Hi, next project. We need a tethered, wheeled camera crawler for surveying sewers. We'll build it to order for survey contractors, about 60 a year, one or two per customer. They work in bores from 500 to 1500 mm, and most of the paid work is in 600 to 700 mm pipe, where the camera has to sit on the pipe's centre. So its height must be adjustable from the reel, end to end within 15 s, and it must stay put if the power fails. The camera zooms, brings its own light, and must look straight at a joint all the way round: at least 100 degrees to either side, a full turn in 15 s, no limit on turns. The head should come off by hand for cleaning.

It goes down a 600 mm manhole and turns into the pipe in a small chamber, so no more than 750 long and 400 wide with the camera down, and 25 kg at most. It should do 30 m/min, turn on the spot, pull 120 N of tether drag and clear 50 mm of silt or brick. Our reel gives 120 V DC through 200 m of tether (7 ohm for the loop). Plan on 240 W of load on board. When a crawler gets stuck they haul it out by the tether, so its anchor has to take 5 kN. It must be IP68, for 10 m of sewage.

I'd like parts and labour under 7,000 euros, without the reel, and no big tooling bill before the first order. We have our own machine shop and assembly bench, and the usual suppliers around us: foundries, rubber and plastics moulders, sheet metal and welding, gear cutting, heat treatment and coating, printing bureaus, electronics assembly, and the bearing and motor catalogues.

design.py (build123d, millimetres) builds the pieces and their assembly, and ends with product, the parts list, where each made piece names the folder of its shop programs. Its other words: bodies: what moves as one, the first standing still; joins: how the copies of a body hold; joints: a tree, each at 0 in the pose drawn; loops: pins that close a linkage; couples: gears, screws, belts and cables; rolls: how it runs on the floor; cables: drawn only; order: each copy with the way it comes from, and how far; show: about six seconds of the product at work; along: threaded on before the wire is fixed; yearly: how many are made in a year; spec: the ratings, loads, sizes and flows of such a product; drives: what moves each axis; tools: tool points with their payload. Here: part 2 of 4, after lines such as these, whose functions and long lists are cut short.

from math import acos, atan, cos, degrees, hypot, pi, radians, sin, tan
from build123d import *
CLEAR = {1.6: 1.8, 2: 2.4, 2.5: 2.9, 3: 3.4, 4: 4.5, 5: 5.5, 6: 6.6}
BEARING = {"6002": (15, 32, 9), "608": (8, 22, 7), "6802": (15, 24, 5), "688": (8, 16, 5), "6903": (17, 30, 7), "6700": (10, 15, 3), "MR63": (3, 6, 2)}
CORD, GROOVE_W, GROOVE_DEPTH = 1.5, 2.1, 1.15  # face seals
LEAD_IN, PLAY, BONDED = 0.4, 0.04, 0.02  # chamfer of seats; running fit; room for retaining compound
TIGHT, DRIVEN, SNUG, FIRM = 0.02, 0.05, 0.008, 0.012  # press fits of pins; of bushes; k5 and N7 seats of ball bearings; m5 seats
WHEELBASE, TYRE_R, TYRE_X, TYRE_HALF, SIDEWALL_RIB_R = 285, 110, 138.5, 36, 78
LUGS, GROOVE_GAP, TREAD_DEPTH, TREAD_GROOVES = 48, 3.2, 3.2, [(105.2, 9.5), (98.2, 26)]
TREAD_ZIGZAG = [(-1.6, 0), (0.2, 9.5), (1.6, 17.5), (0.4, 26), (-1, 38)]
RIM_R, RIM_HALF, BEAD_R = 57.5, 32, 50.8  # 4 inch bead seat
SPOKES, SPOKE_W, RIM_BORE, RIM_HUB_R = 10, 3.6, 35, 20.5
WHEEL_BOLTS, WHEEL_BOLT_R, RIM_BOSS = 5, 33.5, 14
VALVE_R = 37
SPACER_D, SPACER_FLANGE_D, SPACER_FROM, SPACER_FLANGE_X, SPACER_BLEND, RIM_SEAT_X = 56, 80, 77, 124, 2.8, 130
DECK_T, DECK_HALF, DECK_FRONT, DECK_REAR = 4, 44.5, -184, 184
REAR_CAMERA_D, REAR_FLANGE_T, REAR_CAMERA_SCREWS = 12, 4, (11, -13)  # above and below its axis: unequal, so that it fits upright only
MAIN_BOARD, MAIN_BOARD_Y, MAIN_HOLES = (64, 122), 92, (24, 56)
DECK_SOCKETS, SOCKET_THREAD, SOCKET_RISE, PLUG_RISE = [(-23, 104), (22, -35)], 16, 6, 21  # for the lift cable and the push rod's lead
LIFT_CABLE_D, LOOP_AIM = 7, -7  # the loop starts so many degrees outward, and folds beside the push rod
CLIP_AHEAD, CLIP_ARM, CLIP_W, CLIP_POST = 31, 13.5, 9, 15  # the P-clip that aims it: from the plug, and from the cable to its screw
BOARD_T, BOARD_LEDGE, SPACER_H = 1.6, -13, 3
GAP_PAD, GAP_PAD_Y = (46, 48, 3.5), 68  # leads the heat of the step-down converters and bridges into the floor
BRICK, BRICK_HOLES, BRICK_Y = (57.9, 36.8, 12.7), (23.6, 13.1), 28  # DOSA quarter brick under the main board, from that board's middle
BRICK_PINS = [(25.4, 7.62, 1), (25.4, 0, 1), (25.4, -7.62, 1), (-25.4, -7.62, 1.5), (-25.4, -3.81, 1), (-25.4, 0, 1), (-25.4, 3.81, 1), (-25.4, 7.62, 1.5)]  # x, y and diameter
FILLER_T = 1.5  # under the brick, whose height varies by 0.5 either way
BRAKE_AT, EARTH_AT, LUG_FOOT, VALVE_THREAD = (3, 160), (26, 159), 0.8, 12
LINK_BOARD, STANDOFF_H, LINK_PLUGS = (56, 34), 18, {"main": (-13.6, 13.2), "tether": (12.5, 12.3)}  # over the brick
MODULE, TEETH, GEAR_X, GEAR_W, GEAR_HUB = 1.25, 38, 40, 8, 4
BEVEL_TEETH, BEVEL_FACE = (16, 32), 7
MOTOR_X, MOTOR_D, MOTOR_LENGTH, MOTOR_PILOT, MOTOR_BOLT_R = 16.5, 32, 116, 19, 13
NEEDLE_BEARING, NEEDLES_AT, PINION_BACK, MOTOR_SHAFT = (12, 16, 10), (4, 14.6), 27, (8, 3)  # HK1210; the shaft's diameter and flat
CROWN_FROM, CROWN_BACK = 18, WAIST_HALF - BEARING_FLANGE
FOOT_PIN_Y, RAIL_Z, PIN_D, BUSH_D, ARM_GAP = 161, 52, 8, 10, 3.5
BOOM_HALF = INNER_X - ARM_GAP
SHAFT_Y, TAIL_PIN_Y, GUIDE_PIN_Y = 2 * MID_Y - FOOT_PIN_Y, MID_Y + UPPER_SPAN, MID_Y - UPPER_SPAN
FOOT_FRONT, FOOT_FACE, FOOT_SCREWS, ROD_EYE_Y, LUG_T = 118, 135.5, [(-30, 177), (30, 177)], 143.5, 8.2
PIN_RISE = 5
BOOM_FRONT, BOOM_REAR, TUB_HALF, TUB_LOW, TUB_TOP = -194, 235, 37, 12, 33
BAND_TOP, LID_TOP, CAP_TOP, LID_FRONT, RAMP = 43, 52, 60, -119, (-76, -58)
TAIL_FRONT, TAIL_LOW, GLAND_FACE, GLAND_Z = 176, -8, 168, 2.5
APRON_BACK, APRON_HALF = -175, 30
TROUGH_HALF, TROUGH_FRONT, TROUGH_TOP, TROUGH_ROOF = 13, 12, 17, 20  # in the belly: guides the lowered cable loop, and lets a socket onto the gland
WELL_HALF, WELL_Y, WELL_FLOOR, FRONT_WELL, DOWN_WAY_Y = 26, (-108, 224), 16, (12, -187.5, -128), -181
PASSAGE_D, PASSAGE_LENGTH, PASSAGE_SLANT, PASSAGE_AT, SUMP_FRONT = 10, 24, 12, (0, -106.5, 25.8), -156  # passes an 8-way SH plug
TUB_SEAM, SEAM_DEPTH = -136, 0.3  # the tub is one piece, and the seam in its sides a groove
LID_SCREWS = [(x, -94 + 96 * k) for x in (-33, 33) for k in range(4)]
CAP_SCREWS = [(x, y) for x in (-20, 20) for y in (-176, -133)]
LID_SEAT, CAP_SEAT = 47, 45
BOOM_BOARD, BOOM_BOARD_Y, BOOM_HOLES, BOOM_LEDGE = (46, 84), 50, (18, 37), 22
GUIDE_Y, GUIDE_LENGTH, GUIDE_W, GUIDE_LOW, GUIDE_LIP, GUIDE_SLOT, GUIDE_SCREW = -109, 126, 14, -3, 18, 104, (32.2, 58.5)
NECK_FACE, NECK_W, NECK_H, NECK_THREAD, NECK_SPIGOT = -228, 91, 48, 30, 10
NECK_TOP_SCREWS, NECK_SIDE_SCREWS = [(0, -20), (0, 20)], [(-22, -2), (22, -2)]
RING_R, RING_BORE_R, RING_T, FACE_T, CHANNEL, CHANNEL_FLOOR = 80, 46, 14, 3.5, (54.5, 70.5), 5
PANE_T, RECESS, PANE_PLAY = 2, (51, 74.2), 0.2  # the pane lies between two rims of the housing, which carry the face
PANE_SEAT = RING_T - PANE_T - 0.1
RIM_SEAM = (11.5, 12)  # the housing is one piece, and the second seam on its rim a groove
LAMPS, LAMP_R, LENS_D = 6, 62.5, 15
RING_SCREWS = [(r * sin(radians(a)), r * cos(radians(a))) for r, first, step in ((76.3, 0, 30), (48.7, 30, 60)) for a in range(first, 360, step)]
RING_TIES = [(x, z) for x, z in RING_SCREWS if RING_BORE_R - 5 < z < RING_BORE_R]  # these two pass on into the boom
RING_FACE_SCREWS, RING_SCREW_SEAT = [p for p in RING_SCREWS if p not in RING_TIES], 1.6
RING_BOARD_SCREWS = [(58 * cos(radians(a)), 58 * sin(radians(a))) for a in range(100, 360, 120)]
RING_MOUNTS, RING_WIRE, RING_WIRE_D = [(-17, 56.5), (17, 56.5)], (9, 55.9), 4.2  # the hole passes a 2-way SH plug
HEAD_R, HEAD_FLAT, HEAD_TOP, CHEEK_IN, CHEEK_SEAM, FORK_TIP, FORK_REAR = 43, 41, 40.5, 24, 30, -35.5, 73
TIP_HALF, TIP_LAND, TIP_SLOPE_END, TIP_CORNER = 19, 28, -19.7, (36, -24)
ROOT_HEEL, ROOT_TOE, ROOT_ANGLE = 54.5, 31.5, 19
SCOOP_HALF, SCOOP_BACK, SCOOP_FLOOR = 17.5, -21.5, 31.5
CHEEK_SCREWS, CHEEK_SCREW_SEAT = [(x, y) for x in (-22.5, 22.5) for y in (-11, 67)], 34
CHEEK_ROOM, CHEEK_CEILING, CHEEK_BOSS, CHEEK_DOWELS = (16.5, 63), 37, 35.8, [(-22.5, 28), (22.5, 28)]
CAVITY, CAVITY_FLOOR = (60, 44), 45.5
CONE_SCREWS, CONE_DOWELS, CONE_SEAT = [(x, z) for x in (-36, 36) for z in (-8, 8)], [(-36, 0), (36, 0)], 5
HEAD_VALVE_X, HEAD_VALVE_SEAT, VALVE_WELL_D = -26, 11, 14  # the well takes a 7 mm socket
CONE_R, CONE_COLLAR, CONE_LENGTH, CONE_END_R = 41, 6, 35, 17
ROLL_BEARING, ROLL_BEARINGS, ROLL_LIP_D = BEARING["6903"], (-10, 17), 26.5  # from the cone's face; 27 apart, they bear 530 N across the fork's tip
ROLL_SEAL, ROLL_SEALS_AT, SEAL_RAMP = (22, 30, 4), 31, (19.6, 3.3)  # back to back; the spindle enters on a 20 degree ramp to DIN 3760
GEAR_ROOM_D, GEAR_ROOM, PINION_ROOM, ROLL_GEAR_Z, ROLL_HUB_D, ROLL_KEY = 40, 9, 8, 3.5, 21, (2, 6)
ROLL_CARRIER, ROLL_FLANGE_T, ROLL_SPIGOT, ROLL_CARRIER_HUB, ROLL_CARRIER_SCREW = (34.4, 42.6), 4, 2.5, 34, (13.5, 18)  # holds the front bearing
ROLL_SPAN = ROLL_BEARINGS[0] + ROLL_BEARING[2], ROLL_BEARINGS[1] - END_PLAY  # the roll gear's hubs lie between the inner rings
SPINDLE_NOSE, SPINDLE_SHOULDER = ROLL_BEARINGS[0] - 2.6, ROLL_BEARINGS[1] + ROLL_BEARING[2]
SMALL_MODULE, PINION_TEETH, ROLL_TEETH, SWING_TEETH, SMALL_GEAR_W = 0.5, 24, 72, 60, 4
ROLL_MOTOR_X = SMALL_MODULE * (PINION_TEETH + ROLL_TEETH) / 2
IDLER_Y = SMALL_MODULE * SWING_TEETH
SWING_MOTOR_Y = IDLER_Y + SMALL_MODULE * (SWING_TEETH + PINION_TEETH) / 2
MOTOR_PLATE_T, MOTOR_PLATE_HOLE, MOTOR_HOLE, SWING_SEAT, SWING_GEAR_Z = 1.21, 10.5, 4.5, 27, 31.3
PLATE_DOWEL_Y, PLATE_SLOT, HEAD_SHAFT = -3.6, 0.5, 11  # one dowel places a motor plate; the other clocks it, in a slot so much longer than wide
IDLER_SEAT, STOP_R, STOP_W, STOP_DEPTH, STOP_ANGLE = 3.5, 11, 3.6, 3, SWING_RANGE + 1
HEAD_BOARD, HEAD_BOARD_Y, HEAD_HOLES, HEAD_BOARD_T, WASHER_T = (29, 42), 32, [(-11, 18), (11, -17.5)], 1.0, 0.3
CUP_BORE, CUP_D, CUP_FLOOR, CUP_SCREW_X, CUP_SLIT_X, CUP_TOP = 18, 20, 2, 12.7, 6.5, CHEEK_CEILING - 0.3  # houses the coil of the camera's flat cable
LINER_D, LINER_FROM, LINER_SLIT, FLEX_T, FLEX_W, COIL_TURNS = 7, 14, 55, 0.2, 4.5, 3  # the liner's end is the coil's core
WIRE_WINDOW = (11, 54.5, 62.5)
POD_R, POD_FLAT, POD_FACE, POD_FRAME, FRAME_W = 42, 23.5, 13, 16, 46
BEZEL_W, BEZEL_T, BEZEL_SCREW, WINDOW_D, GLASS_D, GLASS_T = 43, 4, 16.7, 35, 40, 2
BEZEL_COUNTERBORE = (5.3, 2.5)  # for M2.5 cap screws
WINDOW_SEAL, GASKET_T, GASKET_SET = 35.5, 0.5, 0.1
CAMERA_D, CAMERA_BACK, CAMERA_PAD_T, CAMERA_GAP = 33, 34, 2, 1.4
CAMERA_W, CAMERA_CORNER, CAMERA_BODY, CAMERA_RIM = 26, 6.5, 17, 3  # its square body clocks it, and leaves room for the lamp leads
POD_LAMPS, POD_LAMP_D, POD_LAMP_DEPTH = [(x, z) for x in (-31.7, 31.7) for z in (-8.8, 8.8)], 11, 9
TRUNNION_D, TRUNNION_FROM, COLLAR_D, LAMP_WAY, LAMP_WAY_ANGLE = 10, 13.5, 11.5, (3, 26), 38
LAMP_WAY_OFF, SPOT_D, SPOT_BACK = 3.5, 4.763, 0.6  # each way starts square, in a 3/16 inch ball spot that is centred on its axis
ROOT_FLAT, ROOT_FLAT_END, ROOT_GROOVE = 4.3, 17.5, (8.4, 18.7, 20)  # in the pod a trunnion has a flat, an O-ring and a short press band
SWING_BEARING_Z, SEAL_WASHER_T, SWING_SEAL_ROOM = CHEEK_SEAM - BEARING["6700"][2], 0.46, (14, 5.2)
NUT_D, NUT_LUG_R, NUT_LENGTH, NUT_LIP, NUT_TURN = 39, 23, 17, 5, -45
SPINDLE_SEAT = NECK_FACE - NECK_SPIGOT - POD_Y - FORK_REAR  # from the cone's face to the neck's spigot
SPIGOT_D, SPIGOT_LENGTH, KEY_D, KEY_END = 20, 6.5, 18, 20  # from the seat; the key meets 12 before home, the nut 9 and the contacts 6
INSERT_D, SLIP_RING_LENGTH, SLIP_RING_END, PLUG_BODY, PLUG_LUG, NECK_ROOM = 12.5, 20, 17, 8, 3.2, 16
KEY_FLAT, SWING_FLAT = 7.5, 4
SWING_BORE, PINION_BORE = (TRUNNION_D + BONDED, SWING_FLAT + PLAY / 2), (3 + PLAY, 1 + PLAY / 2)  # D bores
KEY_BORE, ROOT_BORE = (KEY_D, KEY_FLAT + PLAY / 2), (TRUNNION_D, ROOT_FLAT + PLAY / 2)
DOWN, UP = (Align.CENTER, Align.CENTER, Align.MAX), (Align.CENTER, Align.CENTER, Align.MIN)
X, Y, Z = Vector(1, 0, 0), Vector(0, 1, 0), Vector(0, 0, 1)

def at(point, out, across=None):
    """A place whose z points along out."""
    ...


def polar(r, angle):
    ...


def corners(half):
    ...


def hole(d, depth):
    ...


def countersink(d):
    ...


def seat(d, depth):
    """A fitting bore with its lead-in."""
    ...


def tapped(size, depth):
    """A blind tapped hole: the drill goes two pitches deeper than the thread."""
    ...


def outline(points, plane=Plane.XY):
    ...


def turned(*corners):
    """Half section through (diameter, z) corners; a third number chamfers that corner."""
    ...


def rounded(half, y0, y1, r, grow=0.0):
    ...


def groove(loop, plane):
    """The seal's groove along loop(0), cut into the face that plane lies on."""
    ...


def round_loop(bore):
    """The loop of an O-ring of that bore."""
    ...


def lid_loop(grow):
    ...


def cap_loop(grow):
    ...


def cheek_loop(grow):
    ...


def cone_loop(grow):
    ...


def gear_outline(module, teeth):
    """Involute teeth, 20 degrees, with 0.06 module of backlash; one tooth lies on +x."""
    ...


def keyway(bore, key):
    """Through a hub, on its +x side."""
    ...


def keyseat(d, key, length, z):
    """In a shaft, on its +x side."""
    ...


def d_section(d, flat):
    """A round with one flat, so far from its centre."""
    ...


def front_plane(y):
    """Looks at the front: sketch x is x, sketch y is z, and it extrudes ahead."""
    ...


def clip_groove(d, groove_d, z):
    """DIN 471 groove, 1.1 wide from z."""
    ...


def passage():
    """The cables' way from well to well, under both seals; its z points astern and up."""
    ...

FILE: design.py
def make_boom():
    with BuildPart() as boom:
        half = [(TUB_HALF, BOOM_FRONT), (TUB_HALF, 208), (BOOM_HALF, 215), (BOOM_HALF, BOOM_REAR)]
        with BuildSketch(Plane.XY.offset(-NECK_H / 2)) as plan:
            Polygon(*half, *((-x, y) for x, y in half[::-1]), align=None)
            fillet([v for v in plan.vertices() if v.Y == BOOM_REAR], 3)
            fillet([v for v in plan.vertices() if v.Y == 208], 10)
        extrude(amount=TUB_TOP + NECK_H / 2)
        with BuildSketch(Plane.XY.offset(TUB_LOW)) as belly:  # all but the apron and the tail block
            Rectangle(4 * BOOM_HALF, 2 * BOOM_REAR)
            add(rounded(APRON_HALF, BOOM_FRONT - 10, APRON_BACK, 3), mode=Mode.SUBTRACT)
            add(rounded(2 * BOOM_HALF, TAIL_FRONT, BOOM_REAR + 10, 3), mode=Mode.SUBTRACT)
            add(rounded(18, GLAND_FACE, BOOM_REAR, 2), mode=Mode.SUBTRACT)
            fillet([v for v in belly.vertices() if abs(v.Y - TAIL_FRONT) < 0.1 and abs(v.X) < 20], 5)
        extrude(amount=-NECK_H, mode=Mode.SUBTRACT)
        with Locations((0, BOOM_REAR / 2, TAIL_LOW)):
            Box(4 * BOOM_HALF, BOOM_REAR, NECK_H, align=DOWN, mode=Mode.SUBTRACT)
        extrude(Plane.XY.offset(BOOM_LEDGE) * rounded(WELL_HALF, *WELL_Y, 7), TUB_TOP, mode=Mode.SUBTRACT)
        ledges = [BOOM_BOARD_Y + e * BOOM_HOLES[1] for e in (-1, 1)]
        for y0, y1, floor in ((WELL_Y[0], ledges[0] - 4, WELL_FLOOR), (ledges[0] + 4, ledges[1] - 4, TROUGH_ROOF), (ledges[1] + 4, WELL_Y[1], TROUGH_ROOF)):
            extrude(Plane.XY.offset(floor) * rounded(WELL_HALF, y0, y1, 7), TUB_TOP, mode=Mode.SUBTRACT)
        extrude(Plane.XY.offset(TUB_LOW) * rounded(TROUGH_HALF, TROUGH_FRONT, GLAND_FACE, 5), TROUGH_TOP - TUB_LOW, mode=Mode.SUBTRACT)
        extrude(Plane.XY.offset(TAIL_LOW + 4) * rounded(22, TAIL_FRONT + 4, WELL_Y[1], 7), TUB_TOP, mode=Mode.SUBTRACT)
        extrude(Plane.XY.offset(TUB_TOP - 8) * rounded(*FRONT_WELL, 7), TUB_TOP, mode=Mode.SUBTRACT)
        extrude(Plane.XY.offset(WELL_FLOOR) * rounded(FRONT_WELL[0], SUMP_FRONT, FRONT_WELL[2], 7), TUB_TOP, mode=Mode.SUBTRACT)
        with Locations(passage()):
            hole(PASSAGE_D, PASSAGE_LENGTH)
        with Locations(at((0, BOOM_REAR, GLAND_Z), Y)):  # the fill valve's port and the gland's are tapped in one line from astern
            hole(VALVE_THREAD, BOOM_REAR - GLAND_FACE)  # M12 x 1.5
        for s in (1, -1):
            seam = [(s * TUB_HALF, TUB_SEAM - SEAM_DEPTH), (s * (TUB_HALF - SEAM_DEPTH), TUB_SEAM), (s * TUB_HALF, TUB_SEAM + SEAM_DEPTH)]
            extrude(outline(seam), TUB_TOP, mode=Mode.SUBTRACT)
        with Locations((0, DOWN_WAY_Y, TUB_TOP)):  # the way down to the neck
            hole(PASSAGE_D, TUB_TOP + 6)
        with Locations(at((0, BOOM_FRONT, 3), -Y)):
            hole(12, 13)
            with Locations((0, 0, -13)):
                Cone(0, 6, 3.6, align=DOWN, mode=Mode.SUBTRACT)
        for loop in (lid_loop, cap_loop):
            groove(loop, Plane.XY.offset(TUB_TOP))
        for screws, size in ((LID_SCREWS, 3), (CAP_SCREWS, 4)):
            with Locations(*((x, y, TUB_TOP) for x, y in screws)):
                tapped(size, 2 * size + 1.5)
        with Locations((0, BOOM_BOARD_Y, BOOM_LEDGE)), GridLocations(2 * BOOM_HOLES[0], 2 * BOOM_HOLES[1], 2, 2):
            tapped(3, 6.5)
        with Locations(at((0, GUIDE_Y, TUB_LOW), -Z)), GridLocations(2 * GUIDE_SCREW[0], 2 * GUIDE_SCREW[1], 2, 2):
            tapped(4, 11.5)
        with Locations(*(at((s * TUB_HALF, TAIL_PIN_Y, PIN_RISE), X * s) for s in (1, -1))):
            seat(12, 10)
        with Locations(*(at((x, BOOM_FRONT, z), -Y) for x, z in NECK_TOP_SCREWS)):
            tapped(3, 5)
        with Locations(*(at((x, BOOM_FRONT, z), -Y) for x, z in NECK_SIDE_SCREWS)):
            hole(CLEAR[4], APRON_BACK - BOOM_FRONT)
    return boom.part


def roof(y0, y1):
    """The section that lid and cap share, with its 45 degree shoulders."""
    crest = BOOM_HALF - CAP_TOP + BAND_TOP
    half = [(BOOM_HALF, TUB_TOP), (BOOM_HALF, BAND_TOP), (crest, CAP_TOP)]
    extrude(outline(half + [(-x, z) for x, z in half[::-1]], front_plane(y1)), y1 - y0)


def make_boom_lid():
    with BuildPart() as lid:
        roof(LID_FRONT, BOOM_REAR)
        extrude(outline([(RAMP[0], CAP_TOP), (RAMP[1], LID_TOP), (BOOM_REAR, LID_TOP), (BOOM_REAR, CAP_TOP)], Plane.YZ), BOOM_HALF, both=True, mode=Mode.SUBTRACT)
        extrude(rounded(BOOM_HALF, LID_FRONT - 10, BOOM_REAR, 3), CAP_TOP, mode=Mode.INTERSECT)
        extrude(rounded(WELL_HALF, *WELL_Y, 7), LID_TOP - 4, mode=Mode.SUBTRACT)
        with Locations(*((x, y, CAP_TOP) for x, y in LID_SCREWS)):
            hole(6.5, CAP_TOP - LID_SEAT)
            hole(CLEAR[3], CAP_TOP)
    return lid.part


def make_boom_cap():
    with BuildPart() as cap:
        roof(BOOM_FRONT, LID_FRONT)
        extrude(rounded(*FRONT_WELL, 7), CAP_TOP - 2.2, mode=Mode.SUBTRACT)
        with Locations(*((x, y, CAP_TOP) for x, y in CAP_SCREWS)):
            hole(8, CAP_TOP - CAP_SEAT)
            hole(CLEAR[4], CAP_TOP)
        for screws, size in ((RING_MOUNTS, 3), (RING_TIES, 2.5)):
            with Locations(*(at((x, BOOM_FRONT, z), -Y) for x, z in screws)):
                tapped(size, 6)
        with Locations(at((RING_WIRE[0], BOOM_FRONT, RING_WIRE[1]), -Y)):
            hole(RING_WIRE_D, FRONT_WELL[1] - BOOM_FRONT + 4.5)
    return cap.part


def make_neck():
    """Its z points ahead from the boom's front, its y upward."""
    face = BOOM_FRONT - NECK_FACE
    end = face + NECK_SPIGOT
    key = end - SPIGOT_LENGTH - 1.5
    with BuildPart() as neck:
        with BuildSketch():
            SlotOverall(NECK_W, NECK_H)
        extrude(amount=face)
        fillet(neck.edges().group_by(Axis.Z)[-1], 2)
        revolve(turned((0, face), (27.6, face), (27.6, face + 3), (NECK_THREAD, face + 3), (NECK_THREAD, end, 1), (0, end)), Axis.Z)
        with Locations(at((0, 0, 0), -Z)):
            hole(25, NECK_ROOM)
        revolve(turned((0, key), (KEY_D, key), (SPIGOT_D, key + 1), (SPIGOT_D, end - 0.8), (SPIGOT_D + 1.6, end), (0, end)), Axis.Z, mode=Mode.SUBTRACT)
        extrude(d_section(*KEY_BORE), key, mode=Mode.SUBTRACT)  # one flat clocks the head and the socket
        groove(round_loop(28), Plane((0, 0, 0), X, -Z))
        with Locations(*((x, y, face) for x, y in NECK_TOP_SCREWS)):
            hole(6, face - 26)
            hole(CLEAR[3], face)
        with Locations(*(at((x, y, 0), -Z) for x, y in NECK_SIDE_SCREWS)):
            tapped(4, 8)
    return neck.part


def make_ring_housing():
    with BuildPart() as ring:
        bore, rim, root = 2 * RING_BORE_R, 2 * RING_R, 2 * (RING_R - SEAM_DEPTH)
        revolve(turned((bore, 0, 0.5), (rim, 0, 2), (rim, RIM_SEAM[0]), (root, RIM_SEAM[0]), (root, RIM_SEAM[1]), (rim, RIM_SEAM[1]), (rim, RING_T, 0.5), (bore, RING_T, 0.5)), Axis.Z)
        for (inner, outer), floor in ((RECESS, PANE_SEAT), (CHANNEL, CHANNEL_FLOOR)):
            revolve(turned((2 * inner, floor), (2 * outer, floor), (2 * outer, RING_T), (2 * inner, RING_T)), Axis.Z, mode=Mode.SUBTRACT)
        for size in (103, 144):
            groove(round_loop(size), Plane.XY.offset(PANE_SEAT))
        with Locations(*((x, y, RING_T) for x, y in RING_FACE_SCREWS)):
            tapped(2.5, 7)
        with Locations(*((x, y, RING_T) for x, y in RING_TIES)):
            hole(CLEAR[2.5], RING_T)
        with Locations(*((x, y, CHANNEL_FLOOR) for x, y in RING_BOARD_SCREWS)):
            tapped(2, 3)
        with Locations(*((x, y, CHANNEL_FLOOR) for x, y in RING_MOUNTS)):
            hole(CLEAR[3], CHANNEL_FLOOR)
            countersink(6.72)
        with Locations(at((*RING_WIRE, 0), -Z)):
            hole(RING_WIRE_D, CHANNEL_FLOOR)
            hole(8.2, GROOVE_DEPTH)  # an O-ring lies round each hole in the channel's floor
        with Locations(*(at((x, y, 0), -Z) for x, y in RING_MOUNTS)):
            hole(7, GROOVE_DEPTH)
    return ring.part


def make_ring_pane():
    """One window for all lamps. It has no holes and floats on its two seals; the face is screwed down on metal."""
    with BuildPart() as pane:
        with BuildSketch():
            Circle(RECESS[1] - PANE_PLAY)
            Circle(RECESS[0] + PANE_PLAY, mode=Mode.SUBTRACT)
        extrude(amount=PANE_T)
    return pane.part


def make_ring_face():
    with BuildPart() as face:
        bore, rim = 2 * RING_BORE_R, 2 * RING_R
        revolve(turned((bore, 0), (rim, 0), (rim, 1), (rim - 9, FACE_T), (bore + 8, FACE_T), (bore, 1)), Axis.Z)
        with Locations((0, 0, FACE_T)):
            with PolarLocations(LAMP_R, LAMPS, 90):
                hole(LENS_D, FACE_T)
                countersink(19)
            with Locations(*RING_SCREWS):
                hole(5.5, RING_SCREW_SEAT)
                hole(CLEAR[2.5], FACE_T)
    return face.part


def make_ring_board():
    with BuildPart() as board:
        with BuildSketch():
            Circle(CHANNEL[1] - 0.5)
            Circle(CHANNEL[0] + 0.5, mode=Mode.SUBTRACT)
            with Locations(RING_WIRE):  # notch for the lead
                Circle(3, mode=Mode.SUBTRACT)
            with Locations(*RING_BOARD_SCREWS):
                Circle(1.1, mode=Mode.SUBTRACT)
        extrude(amount=BOARD_T)
    return board.part


def bare_board(size, holes, d, thickness):
    with BuildPart() as board:
        with BuildSketch():
            RectangleRounded(*size, 2)
            with Locations(*holes):
                Circle(d / 2, mode=Mode.SUBTRACT)
        extrude(amount=thickness)
    return board.part


def make_main_board():
    with BuildPart() as board:
        add(bare_board(MAIN_BOARD, corners(MAIN_HOLES) + [(x, BRICK_Y + y) for x, y in corners(BRICK_HOLES)], 3.2, BOARD_T))
        for x, y, d in BRICK_PINS:
            with Locations((x, BRICK_Y + y, BOARD_T)):
                hole(d + 0.3, BOARD_T)
    return board.part


def make_link_board():
    return bare_board(LINK_BOARD, corners(BRICK_HOLES), 3.2, BOARD_T)


def make_boom_board():
    return bare_board(BOOM_BOARD, corners(BOOM_HOLES), 3.2, BOARD_T)


def make_head_board():
    return bare_board(HEAD_BOARD, HEAD_HOLES, 2.2, HEAD_BOARD_T)


# ---- Camera head
def head_bar():
    """The turned bar that fork and cheek covers share, with its sloped and mitred tip."""
    with BuildSketch(front_plane(FORK_REAR)) as section:
        Circle(HEAD_R)
        Rectangle(2 * HEAD_FLAT, 2 * HEAD_TOP, mode=Mode.INTERSECT)
    extrude(section.sketch, FORK_REAR - FORK_TIP)
    for s in (1, -1):
        slope = [(FORK_TIP, s * TIP_LAND), (TIP_SLOPE_END, s * HEAD_TOP), (FORK_TIP, s * HEAD_TOP)]
        extrude(outline(slope, Plane.YZ), HEAD_R, both=True, mode=Mode.SUBTRACT)
        mitre = [(s * TIP_HALF, FORK_TIP), (s * TIP_CORNER[0], TIP_CORNER[1]), (s * HEAD_R, TIP_CORNER[1]), (s * HEAD_R, FORK_TIP)]
        extrude(outline(mitre), HEAD_TOP, both=True, mode=Mode.SUBTRACT)


def make_fork():
    with BuildPart() as fork:
        head_bar()
        Box(2 * HEAD_R, 4 * FORK_REAR, 2 * CHEEK_SEAM, mode=Mode.INTERSECT)
        with BuildSketch():  # the gap for the pod
            side = [(HEAD_R, FORK_TIP), (HEAD_R, ROOT_HEEL), (HEAD_FLAT, ROOT_HEEL), (HEAD_FLAT - (ROOT_HEEL - ROOT_TOE) * tan(radians(ROOT_ANGLE)), ROOT_TOE)]
            Polygon(*side, *((-x, y) for x, y in side[::-1]), align=None)
        extrude(amount=CHEEK_IN, both=True, mode=Mode.SUBTRACT)
        extrude(front_plane(POD_R - 2.5) * rounded(30, -CHEEK_IN, CHEEK_IN, 10), POD_R, mode=Mode.SUBTRACT)  # room for the pod's back
        with Locations(at((0, ROOT_TOE, 0), -Y)):
            hole(31, POD_R + 1.5 - ROOT_TOE)
        extrude(front_plane(FORK_REAR) * cone_loop(-2.2), FORK_REAR - CAVITY_FLOOR, mode=Mode.SUBTRACT)
        with BuildSketch(front_plane(CAVITY_FLOOR)):  # for the roll motor's tail
            with Locations((ROLL_MOTOR_X, 0)):
                RectangleRounded(12, 15, 3.4)
        extrude(amount=4, mode=Mode.SUBTRACT)
        groove(cone_loop, Plane((0, FORK_REAR, 0), X, Y))
        with Locations(*(at((x, FORK_REAR, z), Y) for x, z in CONE_SCREWS)):
            tapped(2.5, 6)
        with Locations(*(at((x, FORK_REAR, z), Y) for x, z in CONE_DOWELS)):
            hole(3 - TIGHT, 5)
        for s in (1, -1):
            cheek = Plane((0, 0, s * CHEEK_SEAM), X * s, Z * s)
            groove(cheek_loop, cheek)
            with Locations(cheek):
                seat(BEARING["6700"][1] - SNUG, BEARING["6700"][2] + SEAL_WASHER_T)
                hole(*SWING_SEAL_ROOM)
                hole(COLLAR_D + 0.2, CHEEK_SEAM - CHEEK_IN)
                with Locations(*CHEEK_DOWELS):
                    hole(2, 3)  # H7, for m6 dowels
                with Locations(*(p for p in CHEEK_SCREWS if p[1] < 0)):
                    hole(2.5, CHEEK_SEAM - CHEEK_IN)
                with Locations(*(p for p in CHEEK_SCREWS if p[1] > 0)):
                    tapped(2.5, 5)
        with Locations((0, IDLER_Y, CHEEK_SEAM)):
            hole(4 - TIGHT, IDLER_SEAT)
        with BuildSketch(Plane.XY.offset(CHEEK_SEAM)):  # the swing's stop pin runs in this arc
            SlotArc(Edge.make_three_point_arc(*(polar(STOP_R, 90 + k * STOP_ANGLE) for k in (-1, 0, 1))), STOP_W)
        extrude(amount=-STOP_DEPTH, mode=Mode.SUBTRACT)
        extrude(Plane.XY.offset(SWING_SEAT) * rounded(14.5, SWING_MOTOR_Y - 6.5, SWING_MOTOR_Y + 6.5, 2.5), CHEEK_SEAM, mode=Mode.SUBTRACT)
        extrude(rounded(6.8, SWING_MOTOR_Y - 5.5, SWING_MOTOR_Y + 5.8, 1.7), CHEEK_SEAM, mode=Mode.SUBTRACT)
        with Locations((0, SWING_MOTOR_Y, SWING_SEAT)), GridLocations(2 * MOTOR_PLATE_HOLE, 0, 2, 1):
            hole(2, SWING_SEAT - CAVITY[1] / 2)
            with Locations((0, PLATE_DOWEL_Y)):
                hole(2, SWING_SEAT - CAVITY[1] / 2)
        extrude(rounded(*WIRE_WINDOW, 3.3), -CHEEK_SEAM, mode=Mode.SUBTRACT)
        with Locations(*(at((x, HEAD_BOARD_Y - y, -CHEEK_SEAM), -Z) for x, y in HEAD_HOLES), *(at((s * CUP_SCREW_X, 0, -CHEEK_SEAM), -Z) for s in (1, -1))):
            tapped(2, 3.5)
    return fork.part


def make_cheek_cover():
    with BuildPart() as cover:
        head_bar()
        split(bisect_by=Plane.XY.offset(CHEEK_SEAM))
        extrude(Plane.XY.offset(SCOOP_FLOOR) * rounded(SCOOP_HALF, FORK_TIP - 10, SCOOP_BACK, 3.3), HEAD_TOP, mode=Mode.SUBTRACT)
        extrude(cheek_loop(-2.2), CHEEK_CEILING, mode=Mode.SUBTRACT)
        with Locations(at((0, SWING_MOTOR_Y, CHEEK_BOSS), -Z)):  # carries the end of the swing motor's shaft
            Cylinder(4.5, CHEEK_CEILING - CHEEK_BOSS, align=DOWN)
            seat(BEARING["MR63"][1] + BONDED, BEARING["MR63"][2])
            hole(4.5, BEARING["MR63"][2] + 0.7)
        with Locations(*(at((x, y, CHEEK_SEAM), -Z) for x, y in CHEEK_DOWELS)):
            hole(2 + BONDED, 3.5)
        with Locations(*((x, y, HEAD_TOP) for x, y in CHEEK_SCREWS)):
            hole(5, HEAD_TOP - CHEEK_SCREW_SEAT)
            hole(CLEAR[2.5], HEAD_TOP)
    return cover.part


def make_head_cone():
    """Its z points astern from the fork's rear face, its y downward."""
    rear, bore = ROLL_BEARINGS[1], ROLL_BEARING[1] - SNUG
    with BuildPart() as cone:
        revolve(turned((GEAR_ROOM_D, 0), (2 * CONE_R, 0, 0.5), (2 * CONE_R, CONE_COLLAR), (2 * CONE_END_R, CONE_LENGTH), (bore, CONE_LENGTH, LEAD_IN), (bore, rear),
                       (ROLL_LIP_D, rear), (ROLL_LIP_D, GEAR_ROOM), (GEAR_ROOM_D, GEAR_ROOM)), Axis.Z)
        with Locations(*(at((x, y, 0), -Z) for x, y in corners(ROLL_CARRIER_SCREW))):
            tapped(2.5, 7)
        with Locations(at((ROLL_MOTOR_X, 0, 0), -Z)):
            hole(14, PINION_ROOM)
            with Locations((0, 0, -PINION_ROOM)):  # carries the end of the roll motor's shaft
                seat(BEARING["MR63"][1] + BONDED, BEARING["MR63"][2])
                hole(4.5, BEARING["MR63"][2] + 0.7)
            with GridLocations(0, 2 * MOTOR_PLATE_HOLE, 1, 2):
                tapped(2, 4.5)
                with Locations((-PLATE_DOWEL_Y, 0)):
                    hole(2, 4)  # H7, for m6 dowels
        with Locations(*(at((x, y, 0), -Z) for x, y in CONE_DOWELS)):
            hole(3.02, 4)
        with Locations(*((x, y, CONE_LENGTH) for x, y in CONE_SCREWS)):
            hole(5, CONE_LENGTH - CONE_SEAT)
            hole(CLEAR[2.5], CONE_LENGTH)
        with Locations((HEAD_VALVE_X, 0, CONE_LENGTH)):  # the fill valve's port
            hole(VALVE_WELL_D, CONE_LENGTH - HEAD_VALVE_SEAT)
            hole(5, CONE_LENGTH)
    return cone.part


def make_roll_carrier():
    """Holds the front roll bearing inside the fork, in the cone's coordinates. Its flats pass the roll motor."""
    front, bore = ROLL_BEARINGS[0], ROLL_BEARING[1] - SNUG
    with BuildPart() as carrier:
        with BuildSketch():
            RectangleRounded(*ROLL_CARRIER, 3)
        extrude(amount=-ROLL_FLANGE_T)
        revolve(turned((0, front), (ROLL_CARRIER_HUB, front, 0.3), (ROLL_CARRIER_HUB, 0), (GEAR_ROOM_D - PLAY, 0), (GEAR_ROOM_D - PLAY, ROLL_SPIGOT, LEAD_IN), (0, ROLL_SPIGOT)), Axis.Z)
        Box(ROLL_CARRIER[0], 2 * GEAR_ROOM_D, GEAR_ROOM_D, mode=Mode.INTERSECT)
        with Locations(at((0, 0, front), -Z)):
            seat(bore, ROLL_BEARING[2])
            hole(ROLL_LIP_D, ROLL_SPIGOT - front)
        with GridLocations(*(2 * v for v in ROLL_CARRIER_SCREW), 2, 2):
            hole(CLEAR[2.5], ROLL_FLANGE_T)
    return carrier.part


def make_spindle():
    """The hollow shaft that the head rolls on, in the cone's coordinates. The long flat at its tail is the coupling's key."""
    (front, rear), collar, sliding, tight = ROLL_BEARINGS, SPINDLE_SEAT - 3, ROLL_BEARING[0] - BONDED, ROLL_BEARING[0] + SNUG
    land, spigot, key = ROLL_SEAL[0], SPIGOT_D - PLAY, KEY_D - PLAY
    step, end = SPINDLE_SEAT + SPIGOT_LENGTH, SPINDLE_SEAT + KEY_END
    with BuildPart() as spindle:
        revolve(turned((INSERT_D, SPINDLE_NOSE, 0.3), (sliding, SPINDLE_NOSE, 0.3), *clip_groove(sliding, 16.2, front - 1.1), (sliding, rear - 0.5), (tight, rear), (tight, SPINDLE_SHOULDER),
                       (SEAL_RAMP[0], SPINDLE_SHOULDER), (land, SPINDLE_SHOULDER + SEAL_RAMP[1]), (land, collar), (27.8, collar, 0.3),
                       (27.8, SPINDLE_SEAT, 0.3), (spigot, SPINDLE_SEAT), (spigot, SPINDLE_SEAT + 2), (17.6, SPINDLE_SEAT + 2), (17.6, SPINDLE_SEAT + 4), (spigot, SPINDLE_SEAT + 4),
                       (spigot, step, 0.6), (key, step), (key, end, 0.6), (INSERT_D, end, 0.3), (INSERT_D, end - PLUG_BODY), (10, end - PLUG_BODY), (10, SLIP_RING_END),
                       (INSERT_D, SLIP_RING_END)), Axis.Z)
        keyseat(ROLL_BEARING[0], *ROLL_KEY, ROLL_GEAR_Z + SMALL_GEAR_W / 2)
        with Locations((KEY_FLAT, 0, step)):
            Box(4, KEY_D, KEY_END, align=(Align.MIN, Align.CENTER, Align.MIN), mode=Mode.SUBTRACT)
        with BuildSketch(Plane((0, 0, end), Z, X)):  # the notch that clocks the plug
            SlotOverall(8, PLUG_LUG + 0.1)
        extrude(amount=KEY_D, mode=Mode.SUBTRACT)
    return spindle.part


def make_coupling_nut():
    """z = 0 is the inner side of its lip."""
    end = NUT_LENGTH - NUT_LIP
    with BuildPart() as nut:
        with BuildSketch(Plane.XY.offset(-NUT_LIP)) as grip:
            Circle(NUT_D / 2)
            with PolarLocations(0, 3):
                Rectangle(NUT_LUG_R, 11, align=(Align.MIN, Align.CENTER))
            fillet([v for v in grip.vertices() if hypot(v.X, v.Y) < NUT_D / 2 + 0.1 and abs(v.Y) > 1], 3.3)
        extrude(amount=NUT_LENGTH)
        lip = ROLL_SEAL[0] + 0.4
        revolve(turned((0, -NUT_LIP), (lip, -NUT_LIP), (lip, 0), (NECK_THREAD + 0.4, 0), (NECK_THREAD + 0.4, 3), (NECK_THREAD, 3), (NECK_THREAD, end), (0, end)), Axis.Z, mode=Mode.SUBTRACT)
    return nut.part

def small_gear(teeth, bore, hub_d=0, hub=0, back_hub=0):
    with BuildPart() as gear:
        extrude(gear_outline(SMALL_MODULE, teeth), SMALL_GEAR_W)
        if hub:
            with Locations((0, 0, -back_hub)):
                Cylinder(hub_d / 2, back_hub + SMALL_GEAR_W + hub, align=UP)
        extrude(bore, SMALL_GEAR_W + hub + back_hub, both=True, mode=Mode.SUBTRACT)
    return gear.part


def make_roll_gear():
    bore = ROLL_BEARING[0] + BONDED
    with BuildPart() as gear:
        add(small_gear(ROLL_TEETH, Face(Wire.make_circle(bore / 2)), ROLL_HUB_D, ROLL_SPAN[1] - ROLL_GEAR_Z - SMALL_GEAR_W, ROLL_GEAR_Z - ROLL_SPAN[0]))
        keyway(ROLL_BEARING[0], ROLL_KEY[0])
    return gear.part


def make_swing_gear():
    with BuildPart() as gear:
        add(small_gear(SWING_TEETH, d_section(*SWING_BORE), 12, 1.3, 1.5))  # its hubs lie between bearing and cover
        with Locations((0, -STOP_R, SMALL_GEAR_W)):
            hole(3 - TIGHT, SMALL_GEAR_W)
    return gear.part


def make_swing_idler():
    return small_gear(SWING_TEETH, Face(Wire.make_circle(4.03 / 2)), 8, 1.2, 1.5)


def make_pinion():
    return small_gear(PINION_TEETH, d_section(*PINION_BORE))


def dowel_slot():
    """It points at the other dowel, so their distance may scatter."""
    with BuildSketch() as sketch:
        SlotCenterToCenter(PLATE_SLOT, 2 + BONDED)
    return sketch.sketch.face()


def make_motor_plate():
    with BuildPart() as plate:
        with BuildSketch():
            RectangleRounded(2 * MOTOR_PLATE_HOLE + 6, 11.5, 2.5)
        extrude(amount=MOTOR_PLATE_T)
        with Locations((0, 0, MOTOR_PLATE_T)):
            hole(4 + BONDED, MOTOR_PLATE_T)
            with Locations((-MOTOR_PLATE_HOLE, PLATE_DOWEL_Y)):
                hole(2 + BONDED, MOTOR_PLATE_T)
            for r, size in ((MOTOR_HOLE, 1.6), (MOTOR_PLATE_HOLE, 2)):
                with GridLocations(2 * r, 0, 2, 1):
                    hole(CLEAR[size], MOTOR_PLATE_T)
        extrude(Pos(MOTOR_PLATE_HOLE, PLATE_DOWEL_Y) * dowel_slot(), MOTOR_PLATE_T, mode=Mode.SUBTRACT)
    return plate.part


def make_seal_washer():
    """The back wall of a swing seal's groove, under the bearing's outer ring."""
    with BuildPart() as washer:
        with BuildSketch():
            Circle(BEARING["6700"][1] / 2 - 0.1)
            Circle(COLLAR_D / 2 + 0.15, mode=Mode.SUBTRACT)
        extrude(amount=SEAL_WASHER_T)
    return washer.part


def trunnion(end, bore):
    """Its collar is the swing seal's track, and the shoulder for pod and bearing."""
    root, band, journal, (d, start, stop) = TRUNNION_D - PLAY, TRUNNION_D + TIGHT, TRUNNION_D + SNUG, ROOT_GROOVE
    revolve(turned((bore, TRUNNION_FROM), (root, TRUNNION_FROM, LEAD_IN), (root, start), (d, start), (d, stop), (root, stop), (band, stop + LEAD_IN), (band, POD_FLAT),
                   (COLLAR_D, POD_FLAT, LEAD_IN), (COLLAR_D, SWING_BEARING_Z), (journal, SWING_BEARING_Z), (journal, end, LEAD_IN), (bore, end)), Axis.Z)
    with Locations((ROOT_FLAT, 0, ROOT_FLAT_END)):
        Box(4, TRUNNION_D, ROOT_FLAT_END, align=(Align.MIN, Align.CENTER, Align.MAX), mode=Mode.SUBTRACT)


def make_drive_trunnion():
    end = SWING_GEAR_Z + SMALL_GEAR_W + 1
    with BuildPart() as pin:
        trunnion(end, 0)
        with Locations((SWING_FLAT, 0, CHEEK_SEAM)):
            Box(4, TRUNNION_D, end, align=(Align.MIN, Align.CENTER, Align.MIN), mode=Mode.SUBTRACT)
        with Locations((0, 0, end)):  # for a puller
            tapped(4, 6)
    return pin.part


def make_wire_trunnion():
    with BuildPart() as pin:
        trunnion(CHEEK_SEAM, LINER_D)
    return pin.part


def make_coil_cup():
    """The camera's flat cable lies in it like a clock spring, and leaves through the slit; z = 0 is the cheek's face."""
    height = CUP_TOP - CHEEK_SEAM
    with BuildPart() as cup:
        with BuildSketch():
            SlotCenterToCenter(2 * CUP_SCREW_X, 5.4)
        extrude(amount=CUP_FLOOR)
        Cylinder(CUP_D / 2, height, align=UP)
        with Locations((0, 0, height)):
            hole(CUP_BORE, height - CUP_FLOOR)
            hole(LINER_D + 0.8, height)
            with GridLocations(2 * CUP_SCREW_X, 0, 2, 1):
                hole(CLEAR[2], height)
        with Locations(Rot(180, 0, 0)):  # clears the bearing's inner ring
            hole(13, 0.6)
        with Locations((-CUP_SLIT_X, 0, CUP_FLOOR)):
            Box(0.6, CUP_D, height, align=(Align.CENTER, Align.MIN, Align.MIN), mode=Mode.SUBTRACT)
    return cup.part


def lamp_way(x, z):
    """From the floor of a lamp's pocket, slanting into the camera's bore."""
    inward = Vector(-x, 0, -z).normalized()
    return Vector(x, POD_LAMP_DEPTH - POD_FACE, z) + inward * LAMP_WAY_OFF, inward * sin(radians(LAMP_WAY_ANGLE)) + Y * cos(radians(LAMP_WAY_ANGLE))


def make_pod():
    with BuildPart() as pod:
        Sphere(POD_R, rotation=(0, 0, -90))
        with Locations((0, -POD_FACE, 0)):
            Box(2 * POD_R, 2 * POD_R, 2 * POD_FLAT, align=(Align.CENTER, Align.MIN, Align.CENTER), mode=Mode.INTERSECT)
        with BuildSketch(front_plane(-POD_FACE)):
            Rectangle(FRAME_W, 2 * POD_FLAT)
        extrude(amount=POD_FRAME - POD_FACE)
        seat_y = BEZEL_T - POD_FRAME
        with BuildSketch(front_plane(seat_y)):
            RectangleRounded(BEZEL_W + 0.2, BEZEL_W + 0.2, 5.1)
        extrude(amount=BEZEL_T, mode=Mode.SUBTRACT)
        groove(round_loop(WINDOW_SEAL), front_plane(seat_y))
        with BuildSketch(front_plane(CAMERA_BACK - CAMERA_BODY)) as way:  # wider than the camera, for the lamp leads
            Circle((CAMERA_D - 1) / 2)
            Rectangle(2 * CAMERA_D, CAMERA_W + 0.1, mode=Mode.INTERSECT)
            fillet([v for v in way.vertices() if abs(v.Y) > 1], CAMERA_CORNER)
        extrude(amount=CAMERA_BACK, mode=Mode.SUBTRACT)
        with BuildSketch(front_plane(CAMERA_BACK)):
            RectangleRounded(CAMERA_W + 0.1, CAMERA_W + 0.1, CAMERA_CORNER)
        extrude(amount=CAMERA_BODY, mode=Mode.SUBTRACT)
        with Locations(at((0, seat_y, 0), -Y)):
            hole(CAMERA_D, CAMERA_GAP + CAMERA_RIM + 0.5)
            with GridLocations(2 * BEZEL_SCREW, 2 * BEZEL_SCREW, 2, 2):
                tapped(2.5, 7)
        with Locations(*(at((x, -POD_FACE, z), -Y) for x, z in POD_LAMPS)):
            hole(POD_LAMP_D + 0.1, POD_LAMP_DEPTH)
        for start, way in (lamp_way(*p) for p in POD_LAMPS):
            with Locations(start - way * SPOT_BACK):
                Sphere(SPOT_D / 2, mode=Mode.SUBTRACT)
            with Locations(Location(Plane(start - way * 2, z_dir=-way))):
                hole(*LAMP_WAY)
        with Locations((0, 0, POD_FLAT), at((0, 0, -POD_FLAT), -Z)):
            seat(TRUNNION_D, POD_FLAT - ROOT_FLAT_END + 0.3)
        extrude(d_section(*ROOT_BORE), POD_FLAT, both=True, mode=Mode.SUBTRACT)
    return pod.part


def make_bezel():
    """Its z points ahead from its seat in the pod."""
    with BuildPart() as bezel:
        with BuildSketch():
            RectangleRounded(BEZEL_W, BEZEL_W, 5)
        extrude(amount=BEZEL_T)
        with Locations((0, 0, BEZEL_T)):
            hole(WINDOW_D, BEZEL_T)
            with GridLocations(2 * BEZEL_SCREW, 2 * BEZEL_SCREW, 2, 2):
                hole(*BEZEL_COUNTERBORE)
                hole(CLEAR[2.5], BEZEL_T)
        with Locations(Rot(180, 0, 0)):
            hole(GLASS_D + 0.1, GLASS_T + GASKET_T - GASKET_SET)  # centres the glass, and holds it down on the pod
    return bezel.part


# ---- Bought parts
def make_tyre():
    def crown(depth):
        """Half the tread's line, so far under its surface."""
        top = [(TYRE_R - depth, 0), (107.6 - depth, 15), (101 - 0.9 * depth, 28 - 0.4 * depth), (94.5 - 0.4 * depth, 33.3 - 0.7 * depth), (86, 35.4 - 0.5 * depth)]
        ThreePointArc(*top[:3])
        ThreePointArc(*top[2:])
        return top[0], top[-1]

    with BuildSketch(Plane.XZ) as section:
        with BuildLine():
            top, shoulder = crown(0)
            Polyline(shoulder, (85.5, 36.5), (84.5, 36.5), (84, 35.7))
            ThreePointArc((84, 35.7), (70, TYRE_HALF - 1), (RIM_R + 0.1, RIM_HALF - 2.5))
            Polyline((RIM_R + 0.1, RIM_HALF - 2.5), (RIM_R + 0.1, RIM_HALF - 4), (BEAD_R, RIM_HALF - 4), (BEAD_R, 0), top)
        make_face()
        with Locations((SIDEWALL_RIB_R, TYRE_HALF - 0.3)):
            Circle(0.8)
        with Locations(*TREAD_GROOVES):
            Rectangle(10, 2.3, align=(Align.MIN, Align.CENTER), mode=Mode.SUBTRACT)
        mirror(about=Plane.XZ)
    with BuildSketch(Plane.XZ) as floor:
        with BuildLine():
            top, shoulder = crown(TREAD_DEPTH)
            Polyline(shoulder, (shoulder[0], 0), top)
        make_face()
        mirror(about=Plane.XZ)
    with BuildPart() as cross_groove:
        zigzag = [(t, -x) for t, x in TREAD_ZIGZAG[:0:-1]] + TREAD_ZIGZAG
        extrude(outline([(t - GROOVE_GAP / 2, x) for t, x in zigzag] + [(t + GROOVE_GAP / 2, x) for t, x in zigzag[::-1]], Plane.YZ.offset(88)), 25)
        extrude(floor.sketch, 5, both=True, mode=Mode.SUBTRACT)
    with BuildPart() as tyre:
        revolve(section.sketch, Axis.Z)
        with PolarLocations(0, LUGS, 180 / LUGS):
            add(cross_groove.part, mode=Mode.SUBTRACT)
        revolve(air_room(0), Axis.Z, mode=Mode.SUBTRACT)
    return tyre.part


def air_room(inset):
    with BuildSketch(Plane.XZ) as room:
        with Locations((78, 0)):
            Ellipse(24.5 - inset, 30 - inset)
        with Locations((BEAD_R + inset, 0)):
            Rectangle(20, 40 - 2 * inset, align=(Align.MIN, Align.CENTER))
    return room.sketch


def make_inner_tube():
    with BuildPart() as tube:
        revolve(air_room(0.2), Axis.Z)
        revolve(air_room(1.2), Axis.Z, mode=Mode.SUBTRACT)
    return tube.part


def make_rim():
    """z = 0 is the tyre's middle, and the valve stands on +x."""
    web, hub, well = RIM_SEAT_X - TYRE_X, 7.5, 47
    with BuildPart() as rim:
        with BuildSketch(Plane.XZ):  # the dished face
            with BuildLine():
                Polyline((RIM_HUB_R, hub), (RIM_BORE / 2, hub), (RIM_BORE / 2, web), (49, web), (49, RIM_HALF - 2.5))
                ThreePointArc((49, RIM_HALF - 2.5), (32, 22.5), (RIM_HUB_R, hub))
            make_face()
        revolve(axis=Axis.Z)
        with BuildSketch(Plane.XY.offset(web + 4)) as window:
            Polygon((0, 0), polar(70, -180 / SPOKES), polar(70, 180 / SPOKES), align=None)
            offset(amount=-SPOKE_W / 2, kind=Kind.INTERSECTION)
            Circle(48, mode=Mode.INTERSECT)
            Circle(RIM_HUB_R + 0.3, mode=Mode.SUBTRACT)
            fillet(window.vertices().group_by(Axis.X)[-1 if len(window.vertices()) == 4 else -2], 5.5)
        pocket = extrude(amount=2 * RIM_HALF, mode=Mode.PRIVATE)
        with PolarLocations(0, SPOKES):
            add(pocket, mode=Mode.SUBTRACT)
        lip = RIM_HALF - 4
        revolve(turned((2 * well, web + 2), (2 * well, 6 - RIM_HALF), (2 * BEAD_R + 2, -RIM_HALF), (2 * RIM_R, -RIM_HALF, 2), (2 * RIM_R, -lip), (2 * BEAD_R, -lip), (2 * BEAD_R, lip), (2 * RIM_R, lip),
                       (2 * RIM_R, RIM_HALF, 2.5), (105, RIM_HALF), (97, RIM_HALF - 2.8), (97, web + 2)), Axis.Z)
        with Locations((0, 0, web + RIM_BOSS)), PolarLocations(WHEEL_BOLT_R, WHEEL_BOLTS, 180 / WHEEL_BOLTS):
            Cylinder(5.5, RIM_BOSS, align=DOWN)
            hole(CLEAR[5], RIM_BOSS)
        with Locations(at((BEAD_R, 0, 2), X)):
            hole(6.2, 6)
    return rim.part


def make_valve():
    with BuildPart() as valve:
        with BuildLine(Plane.XZ) as stem:
            FilletPolyline((BEAD_R - 0.1, 2), (VALVE_R, 2), (VALVE_R, 20), radius=6)
        with BuildSketch(Plane(stem.line @ 0, z_dir=stem.line % 0)):
            Circle(3)
        sweep()
        with Locations((VALVE_R, 0, 12)):
            Cylinder(3.8, 16, align=UP)
        with Locations((VALVE_R, 0, 28)):
            hole(5, 2)
    return valve.part


def bevel_gear(teeth, mate, hub):
    """Straight teeth about z; the cones meet at the origin and the hub lies toward +z."""
    cone, reach = atan(teeth / mate), MODULE * hypot(teeth, mate) / 2
    toe, pitch, back = 1 - BEVEL_FACE / reach, MODULE * teeth / 2, MODULE * teeth / 2 / cos(cone)

    def place(height, angle, scale):
        return Vector(*polar(pitch + height * cos(cone), angle), reach * cos(cone) - height * sin(cone)) * scale

    def half_angle(height):
        pressure = acos(min(1, back * cos(radians(20)) / (back + height)))
        return degrees((pi / 2 - 0.16) * MODULE / 2 / back + tan(radians(20)) - radians(20) - tan(pressure) + pressure) / cos(cone)

    def section(scale):
        """Square to the pitch cone."""
        middle = place(0, 0, scale)
        return Wire.make_polygon([place(h, a, scale).project_to_plane(Plane(middle, z_dir=middle)) for h, a in flanks])

    root = -1.25 * MODULE
    heights = [root - 0.3, -0.5 * MODULE, 0, 0.45 * MODULE, 0.9 * MODULE]
    flanks = [(h, -half_angle(h)) for h in heights] + [(h, half_angle(h)) for h in heights[::-1]]
    tooth = Solid.make_loft([section(toe), section(1)], ruled=True)
    heel, nose = place(root, 0, 1.01), place(root, 0, toe - 0.01)
    with BuildPart() as gear:
        revolve(outline([(0, nose.Z), (nose.X, nose.Z), (heel.X, heel.Z), (heel.X - 1, heel.Z + 1.2), (hub[0] / 2, heel.Z + 1.2), (hub[0] / 2, hub[1]), (0, hub[1])], Plane.XZ), Axis.Z)
        with PolarLocations(0, teeth):
            add(tooth)
    return gear.part


def make_bevel_pinion():
    with BuildPart() as gear:
        add(bevel_gear(*BEVEL_TEETH, (15, PINION_BACK)))
        extrude(d_section(MOTOR_SHAFT[0] + BONDED, MOTOR_SHAFT[1] + BONDED / 2), 30, mode=Mode.SUBTRACT)
        with Locations((0, 0, PINION_BACK)):
            hole(MOTOR_SHAFT[0] + BONDED, 4)
            countersink(9.6)
    return gear.part


def make_bevel_wheel():
    with BuildPart() as gear:
        add(bevel_gear(*BEVEL_TEETH[::-1], (18, CROWN_BACK - MOTOR_X)))
        with Locations((0, 0, CROWN_FROM - MOTOR_X)):
            Cylinder(9, CROWN_BACK - CROWN_FROM, align=UP)
        Cylinder(5, 40, mode=Mode.SUBTRACT)
        keyway(10, 3)
    return gear.part


def make_drive_motor():
    """Gearhead, motor and encoder behind the flange at z = 0."""
    with BuildPart() as motor:
        revolve(turned((8.1, 3), (MOTOR_PILOT - PLAY, 3, 0.3), (MOTOR_PILOT - PLAY, 0), (MOTOR_D, 0, 0.5), (MOTOR_D, -46), (30, -46), (30, -104), (28, -104), (28, -MOTOR_LENGTH, 1),
                       (0, -MOTOR_LENGTH), (0, -10), (8.1, -10)), Axis.Z)
        with PolarLocations(MOTOR_BOLT_R, 4, 45):
            hole(3, 6)
    return motor.part


def d_shaft(d, flat_at, start, flat_from, end):
    with BuildPart() as shaft:
        with Locations((0, 0, start)):
            Cylinder(d / 2, flat_from - start, align=UP)
        extrude(Plane.XY.offset(flat_from) * d_section(d, flat_at), end - flat_from)
    return shaft.part


def make_drive_motor_shaft():
    return d_shaft(*MOTOR_SHAFT, -10, 7, 19)


def make_head_motor():
    with BuildPart() as motor:
        Box(12, 10, 9, align=DOWN)
        with BuildSketch(Plane.XY.offset(-9)):
            Circle(6)
            Rectangle(12, 10, mode=Mode.INTERSECT)
        extrude(amount=-20)
        Cylinder(2, 0.7, align=UP)
        with Locations((0, 0, 0.7)):
            hole(3.06, 5.7)
        with GridLocations(2 * MOTOR_HOLE, 0, 2, 1):
            hole(1.6, 2.5)
    return motor.part


def make_head_motor_shaft():
    return d_shaft(3, 1, -5, 2, HEAD_SHAFT)


def make_push_rod_case():
    """From the rear eye; the rod leaves toward -y."""
    with BuildPart() as case:
        with Locations((12, -26, 0)):
            Box(50, 32, 25)
        fillet(case.edges().filter_by(Axis.Y), 9)
        with BuildSketch(Plane.XY.offset(-LUG_T / 2)):
            Circle(8)
            Rectangle(16, 10, align=(Align.CENTER, Align.MAX))
            Circle(PIN_D / 2, mode=Mode.SUBTRACT)
        extrude(amount=LUG_T)
        with Locations(at((0, -42, 0), -Y)):
            Cylinder(11, 152, align=UP)
            with Locations((24.5, 0)):
                Cylinder(12, 40, align=UP)
        with Locations(at((0, -194, 0), -Y)):
            hole(14.1, 148)
    return case.part


def make_push_rod():
    """From its eye."""
    with BuildPart() as rod:
        with Locations(at((0, -7, 0), Y)):
            Cylinder(7, 152, align=UP)
        Cylinder(BUSH_D / 2, 20, rotation=(0, 90, 0), mode=Mode.SUBTRACT)
    return rod.part


def make_camera():
    """Its z points ahead from the floor of its pocket."""
    length = CAMERA_BACK + POD_FRAME - BEZEL_T - CAMERA_GAP
    with BuildPart() as camera:
        with BuildSketch():
            RectangleRounded(CAMERA_W, CAMERA_W, CAMERA_CORNER)
        extrude(amount=CAMERA_BODY)
        chamfer(camera.edges().group_by(Axis.Z)[0], 0.8)
        revolve(turned((0, CAMERA_BODY), (20, CAMERA_BODY), (20, length - CAMERA_RIM), (CAMERA_D - 1, length - CAMERA_RIM), (CAMERA_D - 1, length), (26, length),
                       (22, length - 1), (20, length - 1), (16, length - 2), (0, length - 1.2)), Axis.Z)
    return camera.part


def make_disc(d, t, bore=0):
    with BuildPart() as disc:
        revolve(turned((bore, 0), (d, 0), (d, t), (bore, t)), Axis.Z)
    return disc.part


def make_gap_pad():
    with BuildPart() as pad:
        Box(*GAP_PAD, align=UP)
    return pad.part


def make_gap_filler():
    """Dispensed on the pocket's floor; the brick settles in it, and it cures at whatever thickness is left."""
    with BuildPart() as filler:
        Box(*BRICK[:2], FILLER_T, align=DOWN)
    return filler.part


def make_converter():
    """Its base plate is at z = 0, and its pins point up. It hangs from the main board by its four M3 inserts."""
    with BuildPart() as brick:
        with BuildSketch():
            RectangleRounded(*BRICK[:2], 2)
            with Locations(*corners(BRICK_HOLES)):
                Circle(1.5, mode=Mode.SUBTRACT)
        extrude(amount=BRICK[2])
        for x, y, d in BRICK_PINS:
            with Locations((x, y, BRICK[2])):
                Cylinder(d / 2, 4, align=UP)
    return brick.part


def make_standoff():
    with BuildPart() as standoff:
        with BuildSketch():
            RegularPolygon(2.75, 6, major_radius=False)
        extrude(amount=STANDOFF_H)
        Cylinder(1.5, 8, align=DOWN)
        with Locations((0, 0, STANDOFF_H)):
            hole(3, 7)
    return standoff.part


def make_earth_lug():
    """Its barrel points to -x."""
    with BuildPart() as lug:
        Cylinder(4, LUG_FOOT, align=UP)
        Box(6, 3, LUG_FOOT, align=(Align.MAX, Align.CENTER, Align.MIN))
        with Locations(at((-5.5, 0, 1.7), -X)):
            Cylinder(1.7, 5, align=UP)
        with Locations((0, 0, LUG_FOOT)):
            hole(4.3, LUG_FOOT)
    return lug.part


def make_cable_clip():
    """From its screw hole; the cable runs along y."""
    rise = PLUG_RISE - CLIP_POST
    with BuildPart() as clip:
        with BuildSketch(Plane.XZ):
            with Locations((-3.5, 0)):
                Rectangle(CLIP_ARM + 3.5, 1, align=Align.MIN)
            with Locations((CLIP_ARM, rise)):
                Circle(rise - 0.2)
                Circle(LIFT_CABLE_D / 2, mode=Mode.SUBTRACT)
        extrude(amount=CLIP_W / 2, both=True)
        with Locations((0, 0, 1)):
            hole(CLEAR[3], 1)
    return clip.part


def make_rear_camera():
    """z = 0 is its flange's face, and its y points down."""
    ears = [(0, -z) for z in REAR_CAMERA_SCREWS]
    with BuildPart() as camera:
        with BuildSketch():
            Circle(9.5)
            with Locations((0, -sum(REAR_CAMERA_SCREWS) / 2)):
                SlotCenterToCenter(ears[1][1] - ears[0][1], 8, rotation=90)
            with Locations(*ears):
                Circle(CLEAR[3] / 2, mode=Mode.SUBTRACT)
        extrude(amount=REAR_FLANGE_T)
        revolve(turned((0, -18), (REAR_CAMERA_D, -18, 0.5), (REAR_CAMERA_D, 0), (13, 0), (13, 12, 1), (9, 12), (9, 6), (0, 6)), Axis.Z)
        groove(round_loop(REAR_CAMERA_D + 1), Plane.YX)
    return camera.part


def make_brake_resistor():
    """A TO-220 case, from its screw hole; the leads leave toward -x."""
    with BuildPart() as resistor:
        with Locations((-4.8, 0, 0)):
            Box(16, 10.4, 3.2, align=UP)
        with Locations((0, 0, 3.2)):
            hole(3.2, 3.2)
    return resistor.part


def make_ring_lens():
    with BuildPart() as lens:
        revolve(turned((8, 0), (LENS_D, 0), (LENS_D, 4.2, 0.5), (8, 4.2), (5, 4.9), (0, 5.1), (0, 2.5), (8, 2.5)), Axis.Z)
    return lens.part


def make_pod_lamp():
    with BuildPart() as lamp:
        revolve(turned((0, 0), (POD_LAMP_D, 0), (POD_LAMP_D, POD_LAMP_DEPTH, 0.4), (0, POD_LAMP_DEPTH + 0.6)), Axis.Z)
    return lamp.part


def make_trunnion_liner():
    with BuildPart() as liner:
        revolve(turned((5, LINER_FROM), (LINER_D + DRIVEN, LINER_FROM), (LINER_D + DRIVEN, CUP_TOP), (5, CUP_TOP)), Axis.Z)
        with Locations(Pos(0, 0, CHEEK_SEAM + CUP_FLOOR) * Rot(0, 0, LINER_SLIT)):  # grips the flat cable's inner end
            Box(LINER_D, FLEX_T, CUP_TOP, align=(Align.MIN, Align.CENTER, Align.MIN), mode=Mode.SUBTRACT)
    return liner.part


def make_slip_ring():
    with BuildPart() as capsule:
        revolve(turned((5.1, 0), (INSERT_D - 0.05, 0), (INSERT_D - 0.05, SLIP_RING_LENGTH), (0, SLIP_RING_LENGTH), (0, 8), (8.1, 8), (8.1, 2), (5.1, 2)), Axis.Z)
    return capsule.part


def make_slip_ring_rotor():
    with BuildPart() as rotor:
        revolve(turned((0, -4), (5, -4), (5, 2.03), (8, 2.03), (8, 7.97), (0, 7.97)), Axis.Z)
    return rotor.part


def make_head_plug():
    """z = 0 is the spindle's end."""
    with BuildPart() as plug:
        revolve(turned((0, -PLUG_BODY), (INSERT_D - 0.05, -PLUG_BODY), (INSERT_D - 0.05, 0), (9, 0), (9, 6, 0.5), (0, 6)), Axis.Z)
        Box(KEY_FLAT - 0.2, PLUG_LUG, 2, align=(Align.MIN, Align.CENTER, Align.MAX))
    return plug.part


def make_head_socket():
    """z = 0 is the floor of the neck's room, where its flange stops."""
    mouth = BOOM_FRONT - NECK_FACE + NECK_SPIGOT - KEY_END - NECK_ROOM - 0.2
    with BuildPart() as socket:
        extrude(d_section(KEY_D - 0.05, KEY_FLAT), mouth)
        Cylinder(11, 2, align=DOWN)
        with Locations((0, 0, mouth)):
            seat(9.1, 6)
    return socket.part


def make_fitting(thread, shank, flats, head, nose_d, nose, bore=0):
    """A threaded bulkhead part: the thread points to -z, a hexagon and a round nose stand on z = 0."""
    with BuildPart() as fitting:
        Cylinder(thread / 2, shank, align=DOWN)
        with BuildSketch():
            RegularPolygon(flats / 2, 6, major_radius=False)
        extrude(amount=head)
        revolve(turned((0, head), (nose_d, head), (nose_d, head + nose, 1), (0, head + nose)), Axis.Z)
        if bore:
            with Locations((0, 0, head + nose)):
                hole(bore, nose - 2)
    return fitting.part


def make_gland():
    with BuildPart() as gland:
        add(make_fitting(12, 8, 15, 3.5, 12, 3))
        with BuildSketch(Plane.XY.offset(5.5)):
            RegularPolygon(7.5, 6, major_radius=False)
        extrude(amount=5)
        revolve(turned((0, 10.5), (14.5, 10.5), (14.5, 13), (10, 16), (0, 16)), Axis.Z)
        Cylinder(3.7, 40, mode=Mode.SUBTRACT)
    return gland.part


def make_deck_socket():
    """It comes from below, its lead and plug already on; z = 0 is the deck's underside."""
    with BuildPart() as socket:
        with BuildSketch():
            RegularPolygon(9.5, 6, major_radius=False, rotation=30)
        extrude(amount=-4)
        revolve(turned((0, -9), (12, -9, 1), (12, 0), (SOCKET_THREAD, 0), (SOCKET_THREAD, DECK_T + SOCKET_RISE, 0.5), (12, DECK_T + SOCKET_RISE), (12, DECK_T), (0, DECK_T)), Axis.Z)
    return socket.part
